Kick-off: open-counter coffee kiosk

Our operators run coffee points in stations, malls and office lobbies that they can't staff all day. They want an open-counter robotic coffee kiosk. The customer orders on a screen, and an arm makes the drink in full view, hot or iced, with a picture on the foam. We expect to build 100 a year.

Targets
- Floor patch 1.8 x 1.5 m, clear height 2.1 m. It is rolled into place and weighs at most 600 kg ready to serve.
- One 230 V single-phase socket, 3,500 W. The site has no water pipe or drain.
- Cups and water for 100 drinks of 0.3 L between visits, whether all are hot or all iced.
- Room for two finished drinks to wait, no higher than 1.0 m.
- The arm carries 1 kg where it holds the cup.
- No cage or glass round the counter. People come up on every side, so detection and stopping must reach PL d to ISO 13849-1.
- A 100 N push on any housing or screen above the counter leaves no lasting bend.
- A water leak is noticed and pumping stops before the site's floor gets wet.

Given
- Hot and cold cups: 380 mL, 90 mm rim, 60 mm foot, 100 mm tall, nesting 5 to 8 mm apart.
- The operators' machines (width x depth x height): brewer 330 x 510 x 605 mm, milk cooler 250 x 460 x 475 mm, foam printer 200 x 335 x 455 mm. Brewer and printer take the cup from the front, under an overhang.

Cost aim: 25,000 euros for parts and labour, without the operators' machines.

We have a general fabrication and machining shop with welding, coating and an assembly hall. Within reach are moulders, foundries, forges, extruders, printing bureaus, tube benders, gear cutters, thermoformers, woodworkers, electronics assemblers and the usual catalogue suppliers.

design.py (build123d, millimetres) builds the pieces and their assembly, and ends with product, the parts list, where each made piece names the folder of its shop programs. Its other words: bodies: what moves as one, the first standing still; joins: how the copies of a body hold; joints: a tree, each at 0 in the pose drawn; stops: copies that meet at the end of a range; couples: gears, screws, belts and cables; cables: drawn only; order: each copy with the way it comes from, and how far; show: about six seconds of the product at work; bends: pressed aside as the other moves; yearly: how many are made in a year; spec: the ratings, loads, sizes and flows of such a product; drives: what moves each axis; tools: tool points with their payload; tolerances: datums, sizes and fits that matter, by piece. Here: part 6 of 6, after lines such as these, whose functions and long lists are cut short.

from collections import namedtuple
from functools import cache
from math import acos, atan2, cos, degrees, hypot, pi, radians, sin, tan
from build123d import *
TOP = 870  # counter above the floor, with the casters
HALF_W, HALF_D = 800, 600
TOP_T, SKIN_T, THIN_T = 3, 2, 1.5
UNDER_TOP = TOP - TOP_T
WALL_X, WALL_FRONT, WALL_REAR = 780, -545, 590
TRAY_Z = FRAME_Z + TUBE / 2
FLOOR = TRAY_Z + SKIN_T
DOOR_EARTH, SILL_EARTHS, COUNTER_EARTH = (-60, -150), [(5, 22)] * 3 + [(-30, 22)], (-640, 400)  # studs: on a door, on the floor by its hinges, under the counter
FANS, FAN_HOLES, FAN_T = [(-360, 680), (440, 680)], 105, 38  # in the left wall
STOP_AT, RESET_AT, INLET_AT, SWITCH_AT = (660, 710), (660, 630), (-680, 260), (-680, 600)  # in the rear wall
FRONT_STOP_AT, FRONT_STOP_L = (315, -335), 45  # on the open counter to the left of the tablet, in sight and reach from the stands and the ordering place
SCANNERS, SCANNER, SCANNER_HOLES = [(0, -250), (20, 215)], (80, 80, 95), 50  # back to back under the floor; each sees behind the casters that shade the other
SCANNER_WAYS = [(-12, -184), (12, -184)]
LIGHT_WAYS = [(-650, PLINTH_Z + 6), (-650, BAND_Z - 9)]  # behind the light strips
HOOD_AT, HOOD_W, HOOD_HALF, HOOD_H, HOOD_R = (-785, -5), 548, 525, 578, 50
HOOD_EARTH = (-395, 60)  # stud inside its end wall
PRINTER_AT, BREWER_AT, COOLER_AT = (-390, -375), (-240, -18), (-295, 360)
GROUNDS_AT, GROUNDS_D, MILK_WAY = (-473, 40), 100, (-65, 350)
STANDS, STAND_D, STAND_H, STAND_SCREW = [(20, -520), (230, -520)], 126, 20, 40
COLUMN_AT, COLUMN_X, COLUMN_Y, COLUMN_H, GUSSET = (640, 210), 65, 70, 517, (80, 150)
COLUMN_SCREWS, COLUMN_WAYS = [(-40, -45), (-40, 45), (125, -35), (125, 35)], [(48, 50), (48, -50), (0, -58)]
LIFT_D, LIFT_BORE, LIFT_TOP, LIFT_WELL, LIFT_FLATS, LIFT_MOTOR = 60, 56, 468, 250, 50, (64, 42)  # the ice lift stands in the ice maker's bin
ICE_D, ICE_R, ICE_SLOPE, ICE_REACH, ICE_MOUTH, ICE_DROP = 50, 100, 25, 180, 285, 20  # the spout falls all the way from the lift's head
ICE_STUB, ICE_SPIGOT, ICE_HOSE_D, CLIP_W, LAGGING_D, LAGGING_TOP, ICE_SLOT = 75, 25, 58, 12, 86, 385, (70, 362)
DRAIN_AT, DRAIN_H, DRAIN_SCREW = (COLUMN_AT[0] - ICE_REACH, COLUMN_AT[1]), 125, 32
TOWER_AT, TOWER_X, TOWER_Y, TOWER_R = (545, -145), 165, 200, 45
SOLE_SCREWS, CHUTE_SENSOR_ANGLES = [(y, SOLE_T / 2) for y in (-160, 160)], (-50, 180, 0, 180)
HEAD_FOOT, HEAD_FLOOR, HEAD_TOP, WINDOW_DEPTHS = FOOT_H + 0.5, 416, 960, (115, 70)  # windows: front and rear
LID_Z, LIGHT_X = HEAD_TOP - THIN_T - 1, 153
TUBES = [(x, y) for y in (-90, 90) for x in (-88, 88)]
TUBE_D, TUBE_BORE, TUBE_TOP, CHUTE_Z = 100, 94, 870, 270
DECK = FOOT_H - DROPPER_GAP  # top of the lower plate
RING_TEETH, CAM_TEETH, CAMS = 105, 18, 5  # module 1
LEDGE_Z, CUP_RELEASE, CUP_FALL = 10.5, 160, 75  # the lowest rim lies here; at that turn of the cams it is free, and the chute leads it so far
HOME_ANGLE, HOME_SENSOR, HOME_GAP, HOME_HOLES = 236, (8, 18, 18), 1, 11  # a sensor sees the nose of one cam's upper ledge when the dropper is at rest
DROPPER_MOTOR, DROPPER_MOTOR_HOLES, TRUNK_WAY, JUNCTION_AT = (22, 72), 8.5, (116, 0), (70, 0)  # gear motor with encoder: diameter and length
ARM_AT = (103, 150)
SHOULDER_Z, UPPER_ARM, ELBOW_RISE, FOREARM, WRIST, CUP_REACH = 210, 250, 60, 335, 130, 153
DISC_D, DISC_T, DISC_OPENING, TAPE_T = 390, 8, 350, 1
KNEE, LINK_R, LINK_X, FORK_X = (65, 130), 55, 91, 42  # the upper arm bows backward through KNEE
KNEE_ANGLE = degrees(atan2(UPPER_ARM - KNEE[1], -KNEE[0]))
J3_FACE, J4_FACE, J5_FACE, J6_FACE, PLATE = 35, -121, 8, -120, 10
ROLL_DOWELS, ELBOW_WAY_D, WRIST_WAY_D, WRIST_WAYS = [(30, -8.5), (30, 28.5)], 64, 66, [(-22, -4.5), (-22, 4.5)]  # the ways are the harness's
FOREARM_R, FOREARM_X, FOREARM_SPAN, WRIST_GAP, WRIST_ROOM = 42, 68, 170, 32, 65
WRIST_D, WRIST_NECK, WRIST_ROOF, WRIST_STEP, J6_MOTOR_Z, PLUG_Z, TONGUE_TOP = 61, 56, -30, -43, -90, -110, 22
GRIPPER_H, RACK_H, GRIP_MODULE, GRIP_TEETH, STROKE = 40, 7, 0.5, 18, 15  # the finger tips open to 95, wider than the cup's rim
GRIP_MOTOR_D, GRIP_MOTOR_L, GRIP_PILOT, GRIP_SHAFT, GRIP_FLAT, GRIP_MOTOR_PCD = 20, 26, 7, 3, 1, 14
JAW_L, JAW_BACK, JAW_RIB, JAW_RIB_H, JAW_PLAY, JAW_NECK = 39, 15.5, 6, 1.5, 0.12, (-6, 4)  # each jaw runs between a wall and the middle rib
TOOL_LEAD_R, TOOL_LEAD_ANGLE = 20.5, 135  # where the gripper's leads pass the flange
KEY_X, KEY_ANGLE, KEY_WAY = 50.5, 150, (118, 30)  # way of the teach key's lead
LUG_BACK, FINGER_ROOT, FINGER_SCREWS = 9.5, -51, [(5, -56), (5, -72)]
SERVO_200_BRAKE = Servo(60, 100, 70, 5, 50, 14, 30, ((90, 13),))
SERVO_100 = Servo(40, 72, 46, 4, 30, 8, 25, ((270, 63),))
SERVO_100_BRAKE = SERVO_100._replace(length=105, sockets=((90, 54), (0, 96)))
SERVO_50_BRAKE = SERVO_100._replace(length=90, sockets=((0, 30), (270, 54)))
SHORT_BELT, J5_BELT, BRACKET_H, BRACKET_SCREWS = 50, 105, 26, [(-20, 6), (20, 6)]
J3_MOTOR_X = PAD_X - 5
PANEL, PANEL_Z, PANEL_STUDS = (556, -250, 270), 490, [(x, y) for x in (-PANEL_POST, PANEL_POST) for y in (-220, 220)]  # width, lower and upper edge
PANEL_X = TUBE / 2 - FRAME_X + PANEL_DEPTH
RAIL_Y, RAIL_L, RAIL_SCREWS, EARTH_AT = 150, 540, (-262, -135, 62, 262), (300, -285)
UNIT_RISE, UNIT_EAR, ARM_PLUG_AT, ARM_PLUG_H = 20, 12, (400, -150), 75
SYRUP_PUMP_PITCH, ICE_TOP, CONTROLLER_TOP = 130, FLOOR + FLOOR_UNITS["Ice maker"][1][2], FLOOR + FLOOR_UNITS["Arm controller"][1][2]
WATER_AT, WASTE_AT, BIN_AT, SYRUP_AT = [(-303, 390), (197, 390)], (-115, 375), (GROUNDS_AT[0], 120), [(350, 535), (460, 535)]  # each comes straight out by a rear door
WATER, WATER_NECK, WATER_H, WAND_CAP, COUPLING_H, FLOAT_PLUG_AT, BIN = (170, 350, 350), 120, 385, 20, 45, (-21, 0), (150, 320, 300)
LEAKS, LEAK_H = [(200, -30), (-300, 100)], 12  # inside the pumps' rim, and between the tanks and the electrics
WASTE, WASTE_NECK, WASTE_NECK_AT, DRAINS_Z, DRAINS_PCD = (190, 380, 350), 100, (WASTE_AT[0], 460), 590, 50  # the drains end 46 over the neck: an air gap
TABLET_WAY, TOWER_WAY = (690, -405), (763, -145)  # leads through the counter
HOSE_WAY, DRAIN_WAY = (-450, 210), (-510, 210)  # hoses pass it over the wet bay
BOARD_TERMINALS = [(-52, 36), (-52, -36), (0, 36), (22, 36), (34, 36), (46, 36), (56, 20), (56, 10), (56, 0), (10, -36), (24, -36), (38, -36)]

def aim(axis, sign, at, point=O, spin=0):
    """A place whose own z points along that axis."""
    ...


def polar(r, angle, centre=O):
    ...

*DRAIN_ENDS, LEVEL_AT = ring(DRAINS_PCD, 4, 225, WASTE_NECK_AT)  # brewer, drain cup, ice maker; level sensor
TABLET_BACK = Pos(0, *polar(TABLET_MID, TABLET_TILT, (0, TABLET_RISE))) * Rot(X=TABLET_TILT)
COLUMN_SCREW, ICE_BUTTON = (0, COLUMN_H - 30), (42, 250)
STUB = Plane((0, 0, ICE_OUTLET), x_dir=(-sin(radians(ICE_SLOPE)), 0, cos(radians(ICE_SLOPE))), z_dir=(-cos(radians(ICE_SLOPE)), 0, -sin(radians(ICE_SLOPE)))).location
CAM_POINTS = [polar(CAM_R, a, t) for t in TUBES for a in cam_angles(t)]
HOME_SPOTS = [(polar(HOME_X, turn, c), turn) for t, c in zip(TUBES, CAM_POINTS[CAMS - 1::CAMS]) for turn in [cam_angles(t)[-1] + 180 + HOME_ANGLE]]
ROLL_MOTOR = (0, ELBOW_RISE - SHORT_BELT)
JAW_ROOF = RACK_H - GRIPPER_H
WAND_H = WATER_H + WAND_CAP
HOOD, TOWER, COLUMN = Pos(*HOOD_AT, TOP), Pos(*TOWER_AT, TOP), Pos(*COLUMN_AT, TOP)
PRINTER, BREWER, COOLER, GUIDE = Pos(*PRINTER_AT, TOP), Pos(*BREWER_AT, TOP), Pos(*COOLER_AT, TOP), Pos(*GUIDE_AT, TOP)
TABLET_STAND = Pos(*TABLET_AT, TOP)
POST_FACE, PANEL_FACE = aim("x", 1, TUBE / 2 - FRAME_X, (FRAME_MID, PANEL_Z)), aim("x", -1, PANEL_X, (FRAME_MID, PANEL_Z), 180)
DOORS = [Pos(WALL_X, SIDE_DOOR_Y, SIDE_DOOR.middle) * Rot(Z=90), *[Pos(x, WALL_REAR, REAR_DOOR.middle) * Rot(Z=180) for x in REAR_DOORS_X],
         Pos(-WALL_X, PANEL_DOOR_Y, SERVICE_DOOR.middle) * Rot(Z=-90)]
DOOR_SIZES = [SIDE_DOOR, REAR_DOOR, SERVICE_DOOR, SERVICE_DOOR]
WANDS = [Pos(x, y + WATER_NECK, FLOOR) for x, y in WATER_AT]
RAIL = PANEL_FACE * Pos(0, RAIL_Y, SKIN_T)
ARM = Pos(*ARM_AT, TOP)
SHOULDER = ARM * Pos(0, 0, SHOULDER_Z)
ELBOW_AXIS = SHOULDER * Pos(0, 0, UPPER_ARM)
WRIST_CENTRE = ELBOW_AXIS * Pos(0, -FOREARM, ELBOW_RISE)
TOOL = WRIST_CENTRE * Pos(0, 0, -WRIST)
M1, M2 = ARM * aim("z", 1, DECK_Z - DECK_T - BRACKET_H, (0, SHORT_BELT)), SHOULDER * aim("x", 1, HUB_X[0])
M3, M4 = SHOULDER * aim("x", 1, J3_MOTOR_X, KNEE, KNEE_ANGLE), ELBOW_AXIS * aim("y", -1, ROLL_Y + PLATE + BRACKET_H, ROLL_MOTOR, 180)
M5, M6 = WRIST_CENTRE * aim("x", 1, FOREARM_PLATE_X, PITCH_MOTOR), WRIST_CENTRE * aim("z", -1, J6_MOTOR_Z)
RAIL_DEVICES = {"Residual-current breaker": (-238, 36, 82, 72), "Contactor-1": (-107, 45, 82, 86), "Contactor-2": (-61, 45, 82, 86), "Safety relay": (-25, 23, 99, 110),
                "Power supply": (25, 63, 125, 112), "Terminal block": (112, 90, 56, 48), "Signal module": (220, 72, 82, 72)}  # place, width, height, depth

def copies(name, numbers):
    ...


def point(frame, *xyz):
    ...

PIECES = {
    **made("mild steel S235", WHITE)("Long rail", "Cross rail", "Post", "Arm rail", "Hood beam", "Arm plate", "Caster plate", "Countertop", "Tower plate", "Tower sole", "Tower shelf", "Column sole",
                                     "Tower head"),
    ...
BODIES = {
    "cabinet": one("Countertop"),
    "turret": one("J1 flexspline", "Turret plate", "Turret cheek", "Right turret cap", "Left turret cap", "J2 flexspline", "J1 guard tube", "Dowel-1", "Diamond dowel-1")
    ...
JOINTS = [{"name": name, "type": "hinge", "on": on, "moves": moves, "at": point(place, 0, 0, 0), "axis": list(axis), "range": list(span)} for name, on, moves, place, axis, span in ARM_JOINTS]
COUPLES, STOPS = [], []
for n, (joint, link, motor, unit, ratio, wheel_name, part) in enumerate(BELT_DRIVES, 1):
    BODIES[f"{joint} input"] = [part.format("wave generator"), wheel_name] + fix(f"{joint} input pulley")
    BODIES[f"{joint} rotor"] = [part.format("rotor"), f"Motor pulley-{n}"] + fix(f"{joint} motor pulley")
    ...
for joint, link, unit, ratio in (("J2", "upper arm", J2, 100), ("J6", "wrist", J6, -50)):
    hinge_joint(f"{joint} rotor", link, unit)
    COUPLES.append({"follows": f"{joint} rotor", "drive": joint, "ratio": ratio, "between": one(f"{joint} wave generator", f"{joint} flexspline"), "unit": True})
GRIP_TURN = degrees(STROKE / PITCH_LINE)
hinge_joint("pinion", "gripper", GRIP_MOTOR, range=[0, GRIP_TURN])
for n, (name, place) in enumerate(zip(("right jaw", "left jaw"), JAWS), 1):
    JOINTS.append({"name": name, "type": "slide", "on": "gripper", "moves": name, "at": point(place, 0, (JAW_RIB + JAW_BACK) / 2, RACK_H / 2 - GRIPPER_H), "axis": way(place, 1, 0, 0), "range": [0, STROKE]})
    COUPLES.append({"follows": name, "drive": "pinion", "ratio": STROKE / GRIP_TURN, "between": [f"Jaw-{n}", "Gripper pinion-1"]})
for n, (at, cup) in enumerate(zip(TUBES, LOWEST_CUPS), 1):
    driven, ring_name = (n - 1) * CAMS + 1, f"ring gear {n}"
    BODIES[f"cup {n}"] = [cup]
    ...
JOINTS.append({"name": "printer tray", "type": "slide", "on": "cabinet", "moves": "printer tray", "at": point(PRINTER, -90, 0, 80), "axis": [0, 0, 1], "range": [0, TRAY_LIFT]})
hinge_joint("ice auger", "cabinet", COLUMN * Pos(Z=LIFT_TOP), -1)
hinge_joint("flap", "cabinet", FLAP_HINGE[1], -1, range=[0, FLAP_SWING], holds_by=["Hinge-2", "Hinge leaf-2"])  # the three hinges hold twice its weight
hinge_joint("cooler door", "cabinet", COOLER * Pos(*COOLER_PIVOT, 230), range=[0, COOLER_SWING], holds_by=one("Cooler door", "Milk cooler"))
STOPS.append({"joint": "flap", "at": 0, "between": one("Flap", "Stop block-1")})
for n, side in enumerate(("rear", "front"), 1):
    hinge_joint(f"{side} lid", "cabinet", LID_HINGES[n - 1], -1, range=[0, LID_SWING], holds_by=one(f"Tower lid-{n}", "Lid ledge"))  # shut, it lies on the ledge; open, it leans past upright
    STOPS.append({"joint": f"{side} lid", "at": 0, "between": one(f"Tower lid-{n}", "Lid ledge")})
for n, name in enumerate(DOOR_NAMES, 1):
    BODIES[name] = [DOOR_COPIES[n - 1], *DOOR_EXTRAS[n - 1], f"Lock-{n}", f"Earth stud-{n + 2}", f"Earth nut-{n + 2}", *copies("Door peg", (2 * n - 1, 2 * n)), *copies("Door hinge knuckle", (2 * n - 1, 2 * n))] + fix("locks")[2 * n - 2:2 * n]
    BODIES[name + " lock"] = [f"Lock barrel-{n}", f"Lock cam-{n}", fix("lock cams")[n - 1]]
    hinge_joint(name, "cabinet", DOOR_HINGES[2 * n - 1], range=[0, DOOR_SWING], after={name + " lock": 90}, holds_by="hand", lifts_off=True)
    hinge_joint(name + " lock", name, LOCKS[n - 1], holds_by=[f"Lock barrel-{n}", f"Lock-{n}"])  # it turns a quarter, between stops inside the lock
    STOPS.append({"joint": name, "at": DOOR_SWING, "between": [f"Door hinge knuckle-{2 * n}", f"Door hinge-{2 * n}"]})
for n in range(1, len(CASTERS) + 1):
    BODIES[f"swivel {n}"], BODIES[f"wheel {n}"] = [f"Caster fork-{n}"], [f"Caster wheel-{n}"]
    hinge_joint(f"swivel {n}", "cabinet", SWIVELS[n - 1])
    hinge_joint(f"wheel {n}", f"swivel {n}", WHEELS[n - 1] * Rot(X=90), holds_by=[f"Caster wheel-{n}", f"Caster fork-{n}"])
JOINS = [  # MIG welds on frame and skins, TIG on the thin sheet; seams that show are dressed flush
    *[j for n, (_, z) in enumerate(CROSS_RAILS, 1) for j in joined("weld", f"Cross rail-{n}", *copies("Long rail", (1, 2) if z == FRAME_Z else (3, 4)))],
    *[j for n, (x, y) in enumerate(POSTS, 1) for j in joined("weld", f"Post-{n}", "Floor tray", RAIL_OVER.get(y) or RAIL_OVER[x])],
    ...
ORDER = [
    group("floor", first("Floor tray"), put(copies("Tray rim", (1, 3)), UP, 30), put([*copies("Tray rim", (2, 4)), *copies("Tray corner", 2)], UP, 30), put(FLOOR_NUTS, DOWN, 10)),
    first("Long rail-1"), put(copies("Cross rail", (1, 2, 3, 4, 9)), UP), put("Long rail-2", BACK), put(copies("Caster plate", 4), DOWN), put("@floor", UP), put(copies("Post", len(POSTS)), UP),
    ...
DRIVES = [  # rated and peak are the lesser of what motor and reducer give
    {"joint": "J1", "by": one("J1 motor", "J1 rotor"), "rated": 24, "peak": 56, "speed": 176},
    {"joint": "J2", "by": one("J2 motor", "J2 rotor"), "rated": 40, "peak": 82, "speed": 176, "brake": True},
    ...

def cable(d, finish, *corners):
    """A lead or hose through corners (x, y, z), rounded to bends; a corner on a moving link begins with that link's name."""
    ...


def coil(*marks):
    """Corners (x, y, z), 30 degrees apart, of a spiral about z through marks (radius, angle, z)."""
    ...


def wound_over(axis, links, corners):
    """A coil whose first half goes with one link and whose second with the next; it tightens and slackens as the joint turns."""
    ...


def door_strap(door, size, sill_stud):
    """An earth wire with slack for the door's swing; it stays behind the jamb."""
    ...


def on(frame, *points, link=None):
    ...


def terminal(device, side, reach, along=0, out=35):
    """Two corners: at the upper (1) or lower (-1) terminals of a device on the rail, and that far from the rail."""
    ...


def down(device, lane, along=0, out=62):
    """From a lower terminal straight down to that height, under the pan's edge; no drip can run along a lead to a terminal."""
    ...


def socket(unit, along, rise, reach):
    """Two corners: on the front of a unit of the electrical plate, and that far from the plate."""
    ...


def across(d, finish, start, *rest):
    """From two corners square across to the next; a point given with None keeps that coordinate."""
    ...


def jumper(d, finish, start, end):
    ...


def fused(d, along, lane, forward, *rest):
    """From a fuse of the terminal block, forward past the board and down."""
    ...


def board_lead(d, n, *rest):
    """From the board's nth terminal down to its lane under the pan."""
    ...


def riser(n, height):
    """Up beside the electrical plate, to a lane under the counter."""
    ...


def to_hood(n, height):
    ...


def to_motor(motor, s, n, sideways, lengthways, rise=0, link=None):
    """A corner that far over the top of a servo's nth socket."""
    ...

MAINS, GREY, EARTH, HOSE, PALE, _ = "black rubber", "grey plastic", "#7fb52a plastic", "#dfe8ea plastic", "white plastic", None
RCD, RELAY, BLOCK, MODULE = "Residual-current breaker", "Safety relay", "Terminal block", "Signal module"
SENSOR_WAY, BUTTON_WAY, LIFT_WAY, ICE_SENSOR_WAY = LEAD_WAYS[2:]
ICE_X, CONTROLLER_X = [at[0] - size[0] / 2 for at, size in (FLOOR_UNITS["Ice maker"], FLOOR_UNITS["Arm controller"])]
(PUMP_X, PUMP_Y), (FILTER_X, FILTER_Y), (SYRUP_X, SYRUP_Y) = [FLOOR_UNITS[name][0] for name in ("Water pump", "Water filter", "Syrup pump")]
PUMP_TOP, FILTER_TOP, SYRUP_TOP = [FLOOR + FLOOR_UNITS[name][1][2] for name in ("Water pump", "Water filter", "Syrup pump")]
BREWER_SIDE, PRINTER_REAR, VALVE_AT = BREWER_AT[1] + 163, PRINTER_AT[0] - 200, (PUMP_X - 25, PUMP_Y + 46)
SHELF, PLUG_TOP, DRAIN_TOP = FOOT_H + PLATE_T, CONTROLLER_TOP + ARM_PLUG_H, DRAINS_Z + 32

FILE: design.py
# Supply rails; breakers and fuses face the locked door in the left wall
#   230 V 16 A: inlet, main switch on the rear wall, mains filter, 30 mA residual-current breaker, then four 10 A breakers for
#     the brewer (6.5 A), the ice maker with its lift and the cooler (2.9 A), the arm controller (2.6 A) and the power supply (1.3 A).
#     Brewer, ice maker and arm controller each take a pole of the first contactor.
#   24 V 20 A: power supply, a lead of 2 x 2.5 mm2, terminal block, then a fuse each for computer with tablet (1.6 A), router, both fans (1 A), safety relay and signal module,
#     and through the second contactor for station board (6 A) and printer (2.5 A). The fans blow in, over the electrics.
#   Earth: terminal block to the frame's stud, on to counter and hood, from the floor tray to each door, and a core in every mains lead and in the arm's harness.
#     Tower, column and tablet stand hold only 24 V. They and the hood are coated all over, and stand in a bead of food-grade silicone.
# Drivers and inputs
#   The arm controller holds the six servo drivers, the 24 V outputs of the brakes of J2 to J5, the encoder bus and the gripper's bus, and feeds both scanners.
#   The station board switches the four dropper motors, the water pump's supply, two syrup pumps and the lights, and reads seven cup sensors and four home sensors.
#     A dropper turns until its home sensor sees the cam, also after a stop. No drink is begun until that chute's sensor sees a cup in the fingers.
#   The signal module runs the ice lift forward and back through the ice maker's remote input, and sets the changeover valve.
#     It reads the ice sensor, both floats, the waste level and both leak sensors. The lift is empty between drinks: it fills in 7 s, the dose is
#     the next 3 s in which ice falls through the sensor (150 g), and then it runs back. If no ice comes in 20 s, iced drinks are taken off the menu.
#     With no water, 20 L of waste or a leak the computer shuts off pump and ice maker, and takes no more orders.
#   The computer talks to board and signal module (RS-485), arm controller, brewer, printer, tablet and router.
# The arm's harness is two screened bundles of loose, finely stranded cores in braid, which go from socket to socket; their contacts are pushed into the plugs after threading.
#   Power: phases of 0.5 mm2 (4.6 A peak at J2), earth and brakes: 21 cores past J1, 17 past J2, 13 past J3, 9 of 0.25 mm2 past J4, 4 past J5.
#   Signal: three twisted pairs, for the encoders' bus, 24 V, and the bus of gripper and teach key.
#   The coils at J3 and J5 clear their covers over the whole range; J5's winds tighter as the wrist goes to work.
# Leads and hoses are tied to the frame every 200 mm; ties, lugs and push-in fittings are left out
# Stop circuit
#   Both channels of the front and the rear emergency stop go in series to the safety relay. It drops both contactors and the drivers' torque, so that arm, droppers,
#     printer, pumps, brewer and ice lift all stop and the brakes close; the signal module tells the computer. Nothing starts again until the reset button is pressed.
#   The two scanners watch the floor all round the counter, from the arm's reach outward by 1,167 mm plus 1,600 mm/s times the arm's measured slowing time.
#     With someone there the controller holds the tool to 250 mm/s and 50 N,
#     and stops the arm if they come within arm's length of it.
J2_AXIS, J3_AXIS, J5_AXIS = [frame * aim("x", 1, 0) for frame in (SHOULDER, ELBOW_AXIS, WRIST_CENTRE)]
J3_OUT = polar(SERVO_100.frame / 2 + 5.5, KNEE_ANGLE, KNEE)
CABLES = [
    across(9, MAINS, [(INLET_AT[0], WALL_REAR + 15, INLET_AT[1]), (INLET_AT[0], 550, INLET_AT[1])], (SWITCH_AT[0] - 5, _, SWITCH_AT[1]), (_, WALL_REAR + 15, _)),
    across(9, MAINS, socket("Mains filter", -30, 0, 90), (_, _, 186), (_, 440, _), (SWITCH_AT[0] + 5, 500, _), (_, _, SWITCH_AT[1]), (_, WALL_REAR + 15, _)),
    cable(7, MAINS, *socket("Mains filter", 30, 0, 140), *on(RAIL, (RAIL_DEVICES[RCD][0], 75, 138)), *terminal(RCD, 1, 75)[::-1]),
    *[jumper(4, MAINS, terminal(RCD, -1, 60 + 6 * k, -5 * k + 3), terminal(k, -1, 60 + 6 * k)) for k in range(4)],
    *[jumper(4, MAINS, terminal(k, 1, 76 - 8 * k, out=25), terminal("Contactor-1", 1, 76 - 8 * k, 14 - 14 * k, 25)) for k in range(3)],
    jumper(4, MAINS, terminal(3, 1, 90, out=45), terminal("Power supply", 1, 90, out=45)),

    across(7, MAINS, terminal(1, 1, 90, out=45), (PANEL_X - 118, _, _), (_, _, 228), *to_hood(0, 80), (-767, -220, _), (_, 190, _), (-700, _, _), (_, COOLER_AT[1] - 125, _)),
    across(7, MAINS, down("Contactor-1", 216, 14), *to_hood(1, 80), (_, BREWER_AT[1] - 163, _)),
    across(7, MAINS, down("Contactor-1", 196), (_, -125, _), (ICE_X - 27, _, _), (_, 70, _), (ICE_X, _, _)),
    across(7, MAINS, down("Contactor-1", 204, -14), (_, -240, _), (CONTROLLER_X, _, _)),
    jumper(8, GREY, terminal("Power supply", -1, 90, -10, 20), terminal(BLOCK, -1, 90, -38, 20)),
    jumper(5, GREY, terminal("Contactor-2", 1, 84, 0, 12), terminal(BLOCK, 1, 84, -20, 12)),
    across(5, GREY, terminal("Contactor-2", -1, 70, 14, 50), (PANEL_X - 125, _, _), *socket("board", *BOARD_TERMINALS[0], 125)[::-1]),
    across(5, GREY, down("Contactor-2", 210, 4), *to_hood(2, 60), (PRINTER_REAR, _, _)),
    jumper(4, GREY, terminal(RELAY, 1, 78, -5, 20), terminal(BLOCK, 1, 78, -38, 20)),
    jumper(4, GREY, terminal(BLOCK, 1, 62, 30, 20), terminal(MODULE, 1, 62, -25, 20)),
    jumper(4, GREY, terminal(RELAY, 1, 96, 5, 30), terminal(MODULE, 1, 96, 0, 30)),
    *[jumper(4, GREY, terminal(RELAY, 1, 70, 0, out), terminal(name, 1, 70, 0, out)) for name, out in (("Contactor-1", 62), ("Contactor-2", 54))],
    across(5, GREY, down(RELAY, 180, 6, 70), (_, 490, _), (_, _, 770), (STOP_AT[0], _, _), (_, _, STOP_AT[1]), (_, WALL_REAR + 15, _)),
    across(4, GREY, down(RELAY, 174, 6, 78), (_, 480, _), (_, _, 770), (RESET_AT[0], _, _), (_, _, RESET_AT[1]), (_, WALL_REAR - 24, _)),
    across(5, GREY, down(RELAY, 168, -6, 70), *riser(0, 725), (*FRONT_STOP_AT, _), (_, _, TOP - FRONT_STOP_L)),
    across(5, GREY, down(RELAY, 198, -6, 85), (_, -200, _), (CONTROLLER_X, _, _)),
    *[across(5, GREY, [(u, y + side * SCANNER[1] / 2, TRAY_Z - 25), (u, v, TRAY_Z - 25)], (_, _, 200 - 7 * side), (CONTROLLER_X, _, _)) for (x, y), (u, v), side in zip(SCANNERS, SCANNER_WAYS, (1, -1))],
    across(4, EARTH, terminal(BLOCK, -1, 62, 40, 12), (PANEL_X - 50, _, _), (_, _, PANEL_Z + EARTH_AT[1]), *on(POST_FACE, (EARTH_AT[0] - 40, EARTH_AT[1], 14), (EARTH_AT[0] - 4, EARTH_AT[1], 14))),
    across(4, EARTH, on(POST_FACE, (*EARTH_AT, 16), (*EARTH_AT, 70)), (*COUNTER_EARTH, _), (_, _, UNDER_TOP - 16)),
    across(5, EARTH, on(POST_FACE, (EARTH_AT[0] - 4, EARTH_AT[1], 10), (EARTH_AT[0] - 120, EARTH_AT[1] - 12, 10)), *to_hood(3, HOOD_EARTH[1]), (HOOD_AT[0] + THIN_T + 16, _, _)),
    *[door_strap(*door) for door in zip(DOORS, DOOR_SIZES, SILL_EARTHS)],
    *[across(4, GREY, terminal(BLOCK, -1, 62, along, 20), (PANEL_X - out, _, _), *socket(unit, *at, out)[::-1]) for along, unit, at, out in ((-28, "Computer", (80, 40), 110), (-10, "Router", (-40, 20), 80))],
    *[fused(4, -20 + 36 * k, 192, 54, (_, y, _), (-760, _, _), (_, _, z - 60)) for k, (y, z) in enumerate(FANS)],
    jumper(5, GREY, socket("Computer", 80, -40, 100), socket("Router", -20, 20, 100)),
    jumper(4, GREY, socket("Computer", 80, 0, 85), socket("board", *BOARD_TERMINALS[1], 85)),
    across(4, GREY, terminal(MODULE, -1, 68, -28, 45), (PANEL_X - 120, _, _), *socket("Computer", 80, 20, 120)[::-1]),
    across(5, GREY, socket("Computer", 5, -40, 105), (_, _, 222), (_, -228, _), (CONTROLLER_X, _, _)),
    across(5, GREY, socket("Computer", -80, 40, 115), (_, _, 234), *to_hood(4, 120), (_, BREWER_AT[1] - 163, _)),
    across(5, GREY, socket("Computer", -80, 0, 100), (_, _, 228), *to_hood(5, 60), (PRINTER_REAR, _, _)),
    across(5, MAINS, socket("Computer", -60, 0, 90), (_, _, 234), *riser(1, 735), (*TABLET_WAY, _), (_, _, TOP + 22), (700, -568, TOP + 58), (628, -564, TOP + 44), *on(TABLET_STAND * TABLET_BACK, (42, -85, 10))),
    board_lead(6, 2, *riser(2, 770), (TOWER_WAY[0], _, _), (*TOWER_WAY, _), *on(TOWER, (TOWER_WAY[0] - TOWER_AT[0], 0, 285), (*TRUNK_WAY, 305), (*TRUNK_WAY, SHELF + 24), (JUNCTION_AT[0] + 20, 0, SHELF + 24))),
    board_lead(4, 3, (_, -104, _), (PUMP_X - 75, _, _), (_, PUMP_Y - 40, _), (PUMP_X - 42, _, _)),
    *[board_lead(4, 4 + k, (_, -98 + 6 * k, _), (SYRUP_X - 65 - 6 * k, _, _), (_, SYRUP_Y + k * SYRUP_PUMP_PITCH, _), (SYRUP_X - 45, _, _)) for k in (0, 1)],
    board_lead(4, 6, (_, -440, _), (LIGHT_WAYS[0][0], _, _), (_, WALL_FRONT, _)),
    board_lead(4, 7, *riser(7, LIGHT_WAYS[1][1]), (LIGHT_WAYS[1][0], -455, _), (_, WALL_FRONT, _)),
    board_lead(4, 8, *riser(8, 745), (ARM_AT[0], ARM_AT[1] - 154, _), (_, _, TOP + TAPE_T - 8)),
    *[board_lead(4, 9 + k, *riser(9 + k, 752 + 5 * k), (at[0] + 50, _, _), (_, at[1], _), (at[0], _, _), (_, _, TOP + STAND_H - 49)) for k, at in enumerate(STANDS)],
    board_lead(4, 11, *riser(11, 715), (*SENSOR_WAY, _), (_, _, TOP + 25)),
    across(4, GREY, down(MODULE, 188, -20, 45), (_, -135, _), (ICE_X - 18, _, _), (_, 50, _), (ICE_X, _, _)),
    *[across(4, GREY, down(MODULE, 182, 6 * k - 14, 50), (_, -142 + 30 * k, _), (x, _, _), (_, y, _), (_, _, FLOOR + LEAK_H)) for k, (x, y) in enumerate(LEAKS)],
    across(4, GREY, down(MODULE, 174, -2, 40), (_, -118, _), (VALVE_AT[0] - 40, _, _), (_, VALVE_AT[1], _), (_, _, PUMP_TOP + 20), (VALVE_AT[0] - 15, _, _)),
    *[across(4, GREY, down(MODULE, 222 + 6 * k, 12 + 8 * k, 45), (_, 430 - 6 * k, _), (_, _, 690 + 12 * k), (-560, y, _), (x, _, _), (_, _, z))
      for k, (x, y, z) in enumerate([(*LEVEL_AT, DRAINS_Z + 30), *[point(wand, *FLOAT_PLUG_AT, WAND_H + 30) for wand in WANDS]])],
    across(4, GREY, [(*BUTTON_WAY, ICE_TOP), (*BUTTON_WAY, TOP + ICE_BUTTON[1] - 80)], *on(COLUMN, (COLUMN_X - 39, ICE_BUTTON[0], ICE_BUTTON[1] - 35), (COLUMN_X - 39, *ICE_BUTTON), (COLUMN_X - 24, *ICE_BUTTON))),
    across(5, MAINS, [(*LIFT_WAY, ICE_TOP), (*LIFT_WAY, TOP + LIFT_TOP + 22)], (*polar(LIFT_MOTOR[0] / 2, -45, COLUMN_AT), _)),
    across(3, GREY, down(MODULE, 166, 5, 54), *riser(12, 705), (ICE_SENSOR_WAY[0], _, _), (*ICE_SENSOR_WAY, _),
           *on(COLUMN, (*COLUMN_WAYS[2], ICE_SLOT[1] - 10), (-52, -45, ICE_SLOT[1] + 7), (-52, 0, ICE_SLOT[1] + 7), (-80, 0, ICE_SLOT[1] + 7), (-135, 0, ICE_MOUTH + 45),
               (-135, 0, ICE_MOUTH + 10), (ICE_D / 2 + 3 - ICE_REACH, 0, ICE_MOUTH + 10))),

    # in the tower, from the junction box
    *[cable(4, GREY, *on(TOWER, (JUNCTION_AT[0] - 20, y / 12, z), (x / 6, y / 12, z), (x / 6, y, z), (x * 58 / 69, y, z))) for x, y in CAM_POINTS[::CAMS] for z in [SHELF + 24 + x / 20]],
    *[cable(4, GREY, *on(TOWER, (u, v, CHUTE_Z + 24), (u, v, 324), (x / 40, v, 324), (x / 40, y / 40, 320), (x / 40, y / 40, SHELF + 12 - x / 30), (JUNCTION_AT[0] - 20, y / 40, SHELF + 12 - x / 30)))
      for angle, (x, y) in zip(CHUTE_SENSOR_ANGLES, TUBES) for u, v in [polar(TUBE_D / 2 + 2.5, angle, (x, y))]],
    *[cable(3, GREY, *on(TOWER, (x, y, DECK + HOME_SENSOR[2]), (x, y, DECK + 28), (u, 8 * v, DECK + 28), (u, 4 * v, DECK + 15), (u, v, DECK + 15), (u, v, SHELF + 12 - 2 * u), (JUNCTION_AT[0] - 20, v, SHELF + 12 - 2 * u)))
      for (x, y), turn in HOME_SPOTS for u, v in [(x / 8, 6 if y > 0 else -6)]],
    *[cable(4, PALE, *on(TOWER, (JUNCTION_AT[0] + 3 * side, 0, SHELF + 32), (JUNCTION_AT[0] + 3 * side, 0, HEAD_FLOOR + 6), (side * (LIGHT_X - 6), 0, HEAD_FLOOR + 6))) for side in (-1, 1)],
    *[cable(4, PALE, *on(TOWER, (x, 30, HEAD_FLOOR + THIN_T + 8), (x, 30, HEAD_TOP - THIN_T - 8))) for x in (-LIGHT_X, LIGHT_X)],

    # the arm's harness, power and signal side by side; J1's motor stands still, and has a lead of its own
    across(7, MAINS, [(ARM_PLUG_AT[0] + 6, ARM_PLUG_AT[1] + 8, PLUG_TOP), (ARM_PLUG_AT[0] + 6, ARM_PLUG_AT[1] + 8, 590)], (ARM_AT[0], ARM_AT[1] + 24.5, _), point(M1, 0, -25.5, -SERVO_100.length)),
    *[cable(d, finish, *[(ARM_PLUG_AT[0] + x, ARM_PLUG_AT[1] + y - 4, z) for z in (PLUG_TOP, 590 + 3 * d)], *on(ARM, (x, y, 590 + 3 * d - TOP)), *on(ARM, (x, y, 134.8), (lane + 2, y + drift, 134.8), link="turret"),
            *wound_over(J2_AXIS, ("turret", "upper arm"), coil((59, -45, lane), (53, 405, lane + 24))), *on(SHOULDER, (lane + 46, end + 6, 41), (-5, end, 36), link="upper arm"))
      for d, finish, x, y, drift, lane, end in ((9, MAINS, 2, -0.5, 0, -74, -3), (5, GREY, -2, 5.5, 2, -66.5, 5))],
    *[cable(d, finish, *[to_motor(M2, SERVO_200_BRAKE, 0, 0, x, rise, "upper arm") for rise in (0, 12)], *on(SHOULDER, (4 + x, 17, 78), link="upper arm"),
            *[to_motor(M3, SERVO_100_BRAKE, 0, 0, x, rise, "upper arm") for rise in (22, 0)]) for d, finish, x in ((8, MAINS, 4), (5, GREY, -4))],
    *[cable(d, finish, *on(SHOULDER, (J3_MOTOR_X - SERVO_100_BRAKE.length, J3_OUT[0] + y, J3_OUT[1]), (-76, J3_OUT[0] + y, J3_OUT[1]), link="upper arm"),
            *wound_over(J3_AXIS, ("upper arm", "elbow"), coil((r + 14, 0, -76), (r, 510, -52), (r, 750, -33), (r + 3.5, 840, -26))), *on(ELBOW_AXIS, (-25.5, *end), link="elbow"))
      for d, finish, y, r, end in ((7, MAINS, 3.5, 24, (-24, 18)), (5, GREY, -3.5, 17.5, (-16, 15)))],
    *[cable(d, finish, *on(ELBOW_AXIS, (x, -1, ROLL_MOTOR[1] + 31), (x, -1, ELBOW_RISE + z), (x, J4_FACE, ELBOW_RISE + z), link="elbow"),
            *[to_motor(M5, SERVO_50_BRAKE, 0, z, x, rise, "forearm") for rise in (15, 0)]) for d, finish, x, z in ((6, MAINS, -2.6, 1), (5, GREY, 3, -1))],
    *[cable(d, finish, *on(WRIST_CENTRE, (-25, J5_BELT + y, -25.5), (-60, J5_BELT + y, -25.5), (-60, 62, y - 16), link="forearm"),
            *wound_over(J5_AXIS, ("forearm", "wrist"), coil((r + 5, 270, -60), (r, -690, -26))), *on(WRIST_CENTRE, (-24, r + 2, -8), (x, v, -21), (x, v, -48), link="wrist"))
      for d, finish, y, r, (x, v) in zip((4.5, 5), (MAINS, GREY), (-3, 3), (26, 20), WRIST_WAYS[::-1])],
    cable(4, GREY, *on(WRIST_CENTRE, (-22, 0, -66), (-23, 0, -78), (-23, 0, -102), (-26.5, 0, PLUG_Z), link="wrist")),
    cable(4, GREY, *on(WRIST_CENTRE, (KEY_X, *polar(FOREARM_R, KEY_ANGLE)), (KEY_X, *polar(FOREARM_R - 8, KEY_ANGLE)), (58, -8, 26), (58, 45, 23), (58, *KEY_WAY), (26, *KEY_WAY), (12, 130, 20), (12, 130, 8), link="forearm")),
    # two flat cables, for the gripper's supply and its bus, lie in a loose coil round J6's reducer
    *[cable(0.3, PALE, *on(WRIST_CENTRE, (4 - WRIST_D / 2, 0, PLUG_Z - k), *turns[:-1], link="wrist"), *on(WRIST_CENTRE, turns[-1], link="gripper"),
            *on(TOOL * Rot(Z=TOOL_LEAD_ANGLE), (TOOL_LEAD_R + k, 0, -4.5 - k), (GRIP_MOTOR_D / 2, 0, -4.5 - k), link="gripper"))
      for k in (0, 1) for turns in [coil((25.5, 210, PLUG_Z - 1 - 4.5 * k), (TOOL_LEAD_R + k, TOOL_LEAD_ANGLE + 5 * 360, PLUG_Z - 1 - 4.5 * k))]],

    # hoses: 3/8 inch for water, 1/4 inch for syrup and milk, 16 mm for drains
    *[across(9.5, HOSE, on(wand, (0, 0, WAND_H + COUPLING_H), (0, 0, WAND_H + 100)), (VALVE_AT[0] + side, VALVE_AT[1], _), (_, _, PUMP_TOP + 35)) for wand, side in zip(WANDS, (-7, 7))],
    across(9.5, HOSE, [(PUMP_X + 25, FILTER_Y, z) for z in (PUMP_TOP, FILTER_TOP + 55)], (FILTER_X - 18, _, _), (_, _, FILTER_TOP)),
    across(9.5, HOSE, [(FILTER_X, FILTER_Y + 20, z) for z in (FILTER_TOP, 778)], (_, 260, _), (HOSE_WAY[0], HOSE_WAY[1] + 8, _), (_, _, TOP + 200), (_, BREWER_SIDE, _)),
    across(9.5, HOSE, [(FILTER_X + 18, FILTER_Y, z) for z in (FILTER_TOP, FILTER_TOP + 55)], (ICE_X, _, _)),
    *[across(6.4, HOSE, [(x, y - 4 + 8 * k, FLOOR + z) for z in (270, 298)], (580 + 10 * k, _, _), (_, _, 675 + 10 * k), (_, 300, _), (SYRUP_X + 20 - 10 * k, _, _), (_, SYRUP_Y + k * SYRUP_PUMP_PITCH, _), (_, _, SYRUP_TOP))
      for k, (x, y) in enumerate(SYRUP_AT)],
    *[across(6.4, HOSE, [(SYRUP_X - 15, SYRUP_Y + k * SYRUP_PUMP_PITCH, z) for z in (SYRUP_TOP, 755 + 10 * k)], (HOSE_WAY[0] + 16 * k - 8, HOSE_WAY[1] - 5, _), (_, _, TOP + 160), (_, BREWER_SIDE, _)) for k in (0, 1)],
    cable(6.4, HOSE, *on(COOLER, (MILK_WAY[0], -20, 305), (MILK_WAY[0], -20, MILK_WAY[1]), (MILK_WAY[0], BREWER_SIDE - COOLER_AT[1], MILK_WAY[1]))),
    across(16, HOSE, [(DRAIN_WAY[0], BREWER_SIDE, TOP + 80), (*DRAIN_WAY, TOP + 80)], (_, _, 740), (*DRAIN_ENDS[0], 680), (_, _, DRAIN_TOP)),
    across(16, HOSE, [(*DRAIN_AT, TOP - 32), (*DRAIN_AT, 770)], (*DRAIN_ENDS[1], 685), (_, _, DRAIN_TOP)),
    across(16, HOSE, [(330, 430, ICE_TOP), (330, 430, 745)], (*DRAIN_ENDS[2], 735), (_, _, DRAIN_TOP)),
]

# J1 to J6 where the arm serves a drink. The cup is lifted 30 before it leaves printer or stand, and the fingers open fully before they draw back level.
STATIONS = {"ready": (3.3, 10.7, 42.1, -30, -146.7, 17.6), "cup outlet": (15.9, 16.8, 39.2, -60.9, -161.8, 29.2), "ice": (49.7, 12, 42.9, -100.1, -187, 34.5),
            "middle": (2.4, 16.1, 35.5, 27.8, -145, -16.8), "brewer": (-29.9, 14.4, 40.1, 81.9, -174.3, -35.1), "before hood": (-0.9, 14.3, 37.7, 73.2, -167.3, -36.1),
            "over printer": (-27.9, 49.8, -9.3, 54.3, -145.6, -38.1), "printer": (-27.9, 53.6, -9.9, 52.5, -147.6, -34.9), "off printer": (-18.7, 41.1, 11.4, 57.6, -157.6, -30.9),
            "over stand": (-7.1, 45.5, 15.7, 0, -151.3, 0), "stand": (-7.1, 51, 13.6, 0, -154.6, 0), "off stand": (-7.1, 39.9, 36.6, 0, -166.4, 0)}


def move(station, seconds, **others):
    return {"move": {**dict(zip(("J1", "J2", "J3", "J4", "J5", "J6"), STATIONS[station])), **{name.replace("_", " "): value for name, value in others.items()}}, "seconds": seconds}


SHOW = [
    move("ready", 0.65), move("cup outlet", 0.15), move("ice", 0.25), move("ice", 0.3, ice_auger=270), move("cup outlet", 0.25, ice_auger=45), move("ready", 0.15), move("middle", 0.25), move("brewer", 0.3), move("before hood", 0.2),
    move("over printer", 0.35), move("printer", 0.1), move("printer", 0.5, pinion=GRIP_TURN), move("off printer", 0.2), move("off printer", 0.25, printer_tray=15), move("off printer", 0.25, printer_tray=0),
    move("printer", 0.2), move("printer", 0.5, pinion=0), move("over printer", 0.1), move("over stand", 0.3), move("stand", 0.1), move("stand", 0.5, pinion=GRIP_TURN), move("off stand", 0.2),
    move("ready", 0.5, pinion=0), move("cup outlet", 0.15), move("cup outlet", 0.55, dropper_1=CUP_RELEASE), move("cup outlet", 0.15, cup_1=CUP_FALL), move("cup outlet", 0.7, dropper_1=360)]

product = {
    "name": "Robotic coffee kiosk with six-axis arm", "yearly": 100,
    "pieces": PIECES, "bodies": BODIES, "joins": JOINS, "joints": JOINTS, "stops": STOPS, "couples": COUPLES, "drives": DRIVES, "cables": CABLES, "order": ORDER, "show": SHOW,
    "bends": [["Duct seal-1", duct] for duct in copies("Air duct", 2)],
    "tolerances": {"Jaw": {"general": "ISO 2768-mK", "datums": [[0, JAW_BACK - JAW_PLAY / 2, RACK_H / 2 - GRIPPER_H], [0, LUG_BACK + 3, JAW_PLAY / 2 - GRIPPER_H]],
                           "features": [{"at": [0, JAW_RIB + JAW_PLAY / 2, JAW_ROOF - JAW_RIB_H / 2], "place": 0.03}]}},
    "tools": [{"on": "Finger-1", "at": point(TOOL, 0, 0, -CUP_REACH), "payload_kg": 1}],
    "spec": {"grams": 500000, "volts": 230, "watts": 3500, "size": [2 * HALF_W, None, 1850],
             "flows": [{"of": "ice", "bar": 0, "in": point(COLUMN * STUB, 0, 0, ICE_STUB - 20), "out": [*DRAIN_AT, TOP + ICE_MOUTH + 5], "bore": 40},
                       {"of": "water", "bar": 0, "in": [*DRAIN_AT, TOP + 100], "out": [*DRAIN_AT, TOP - 28], "bore": 10}]},
}
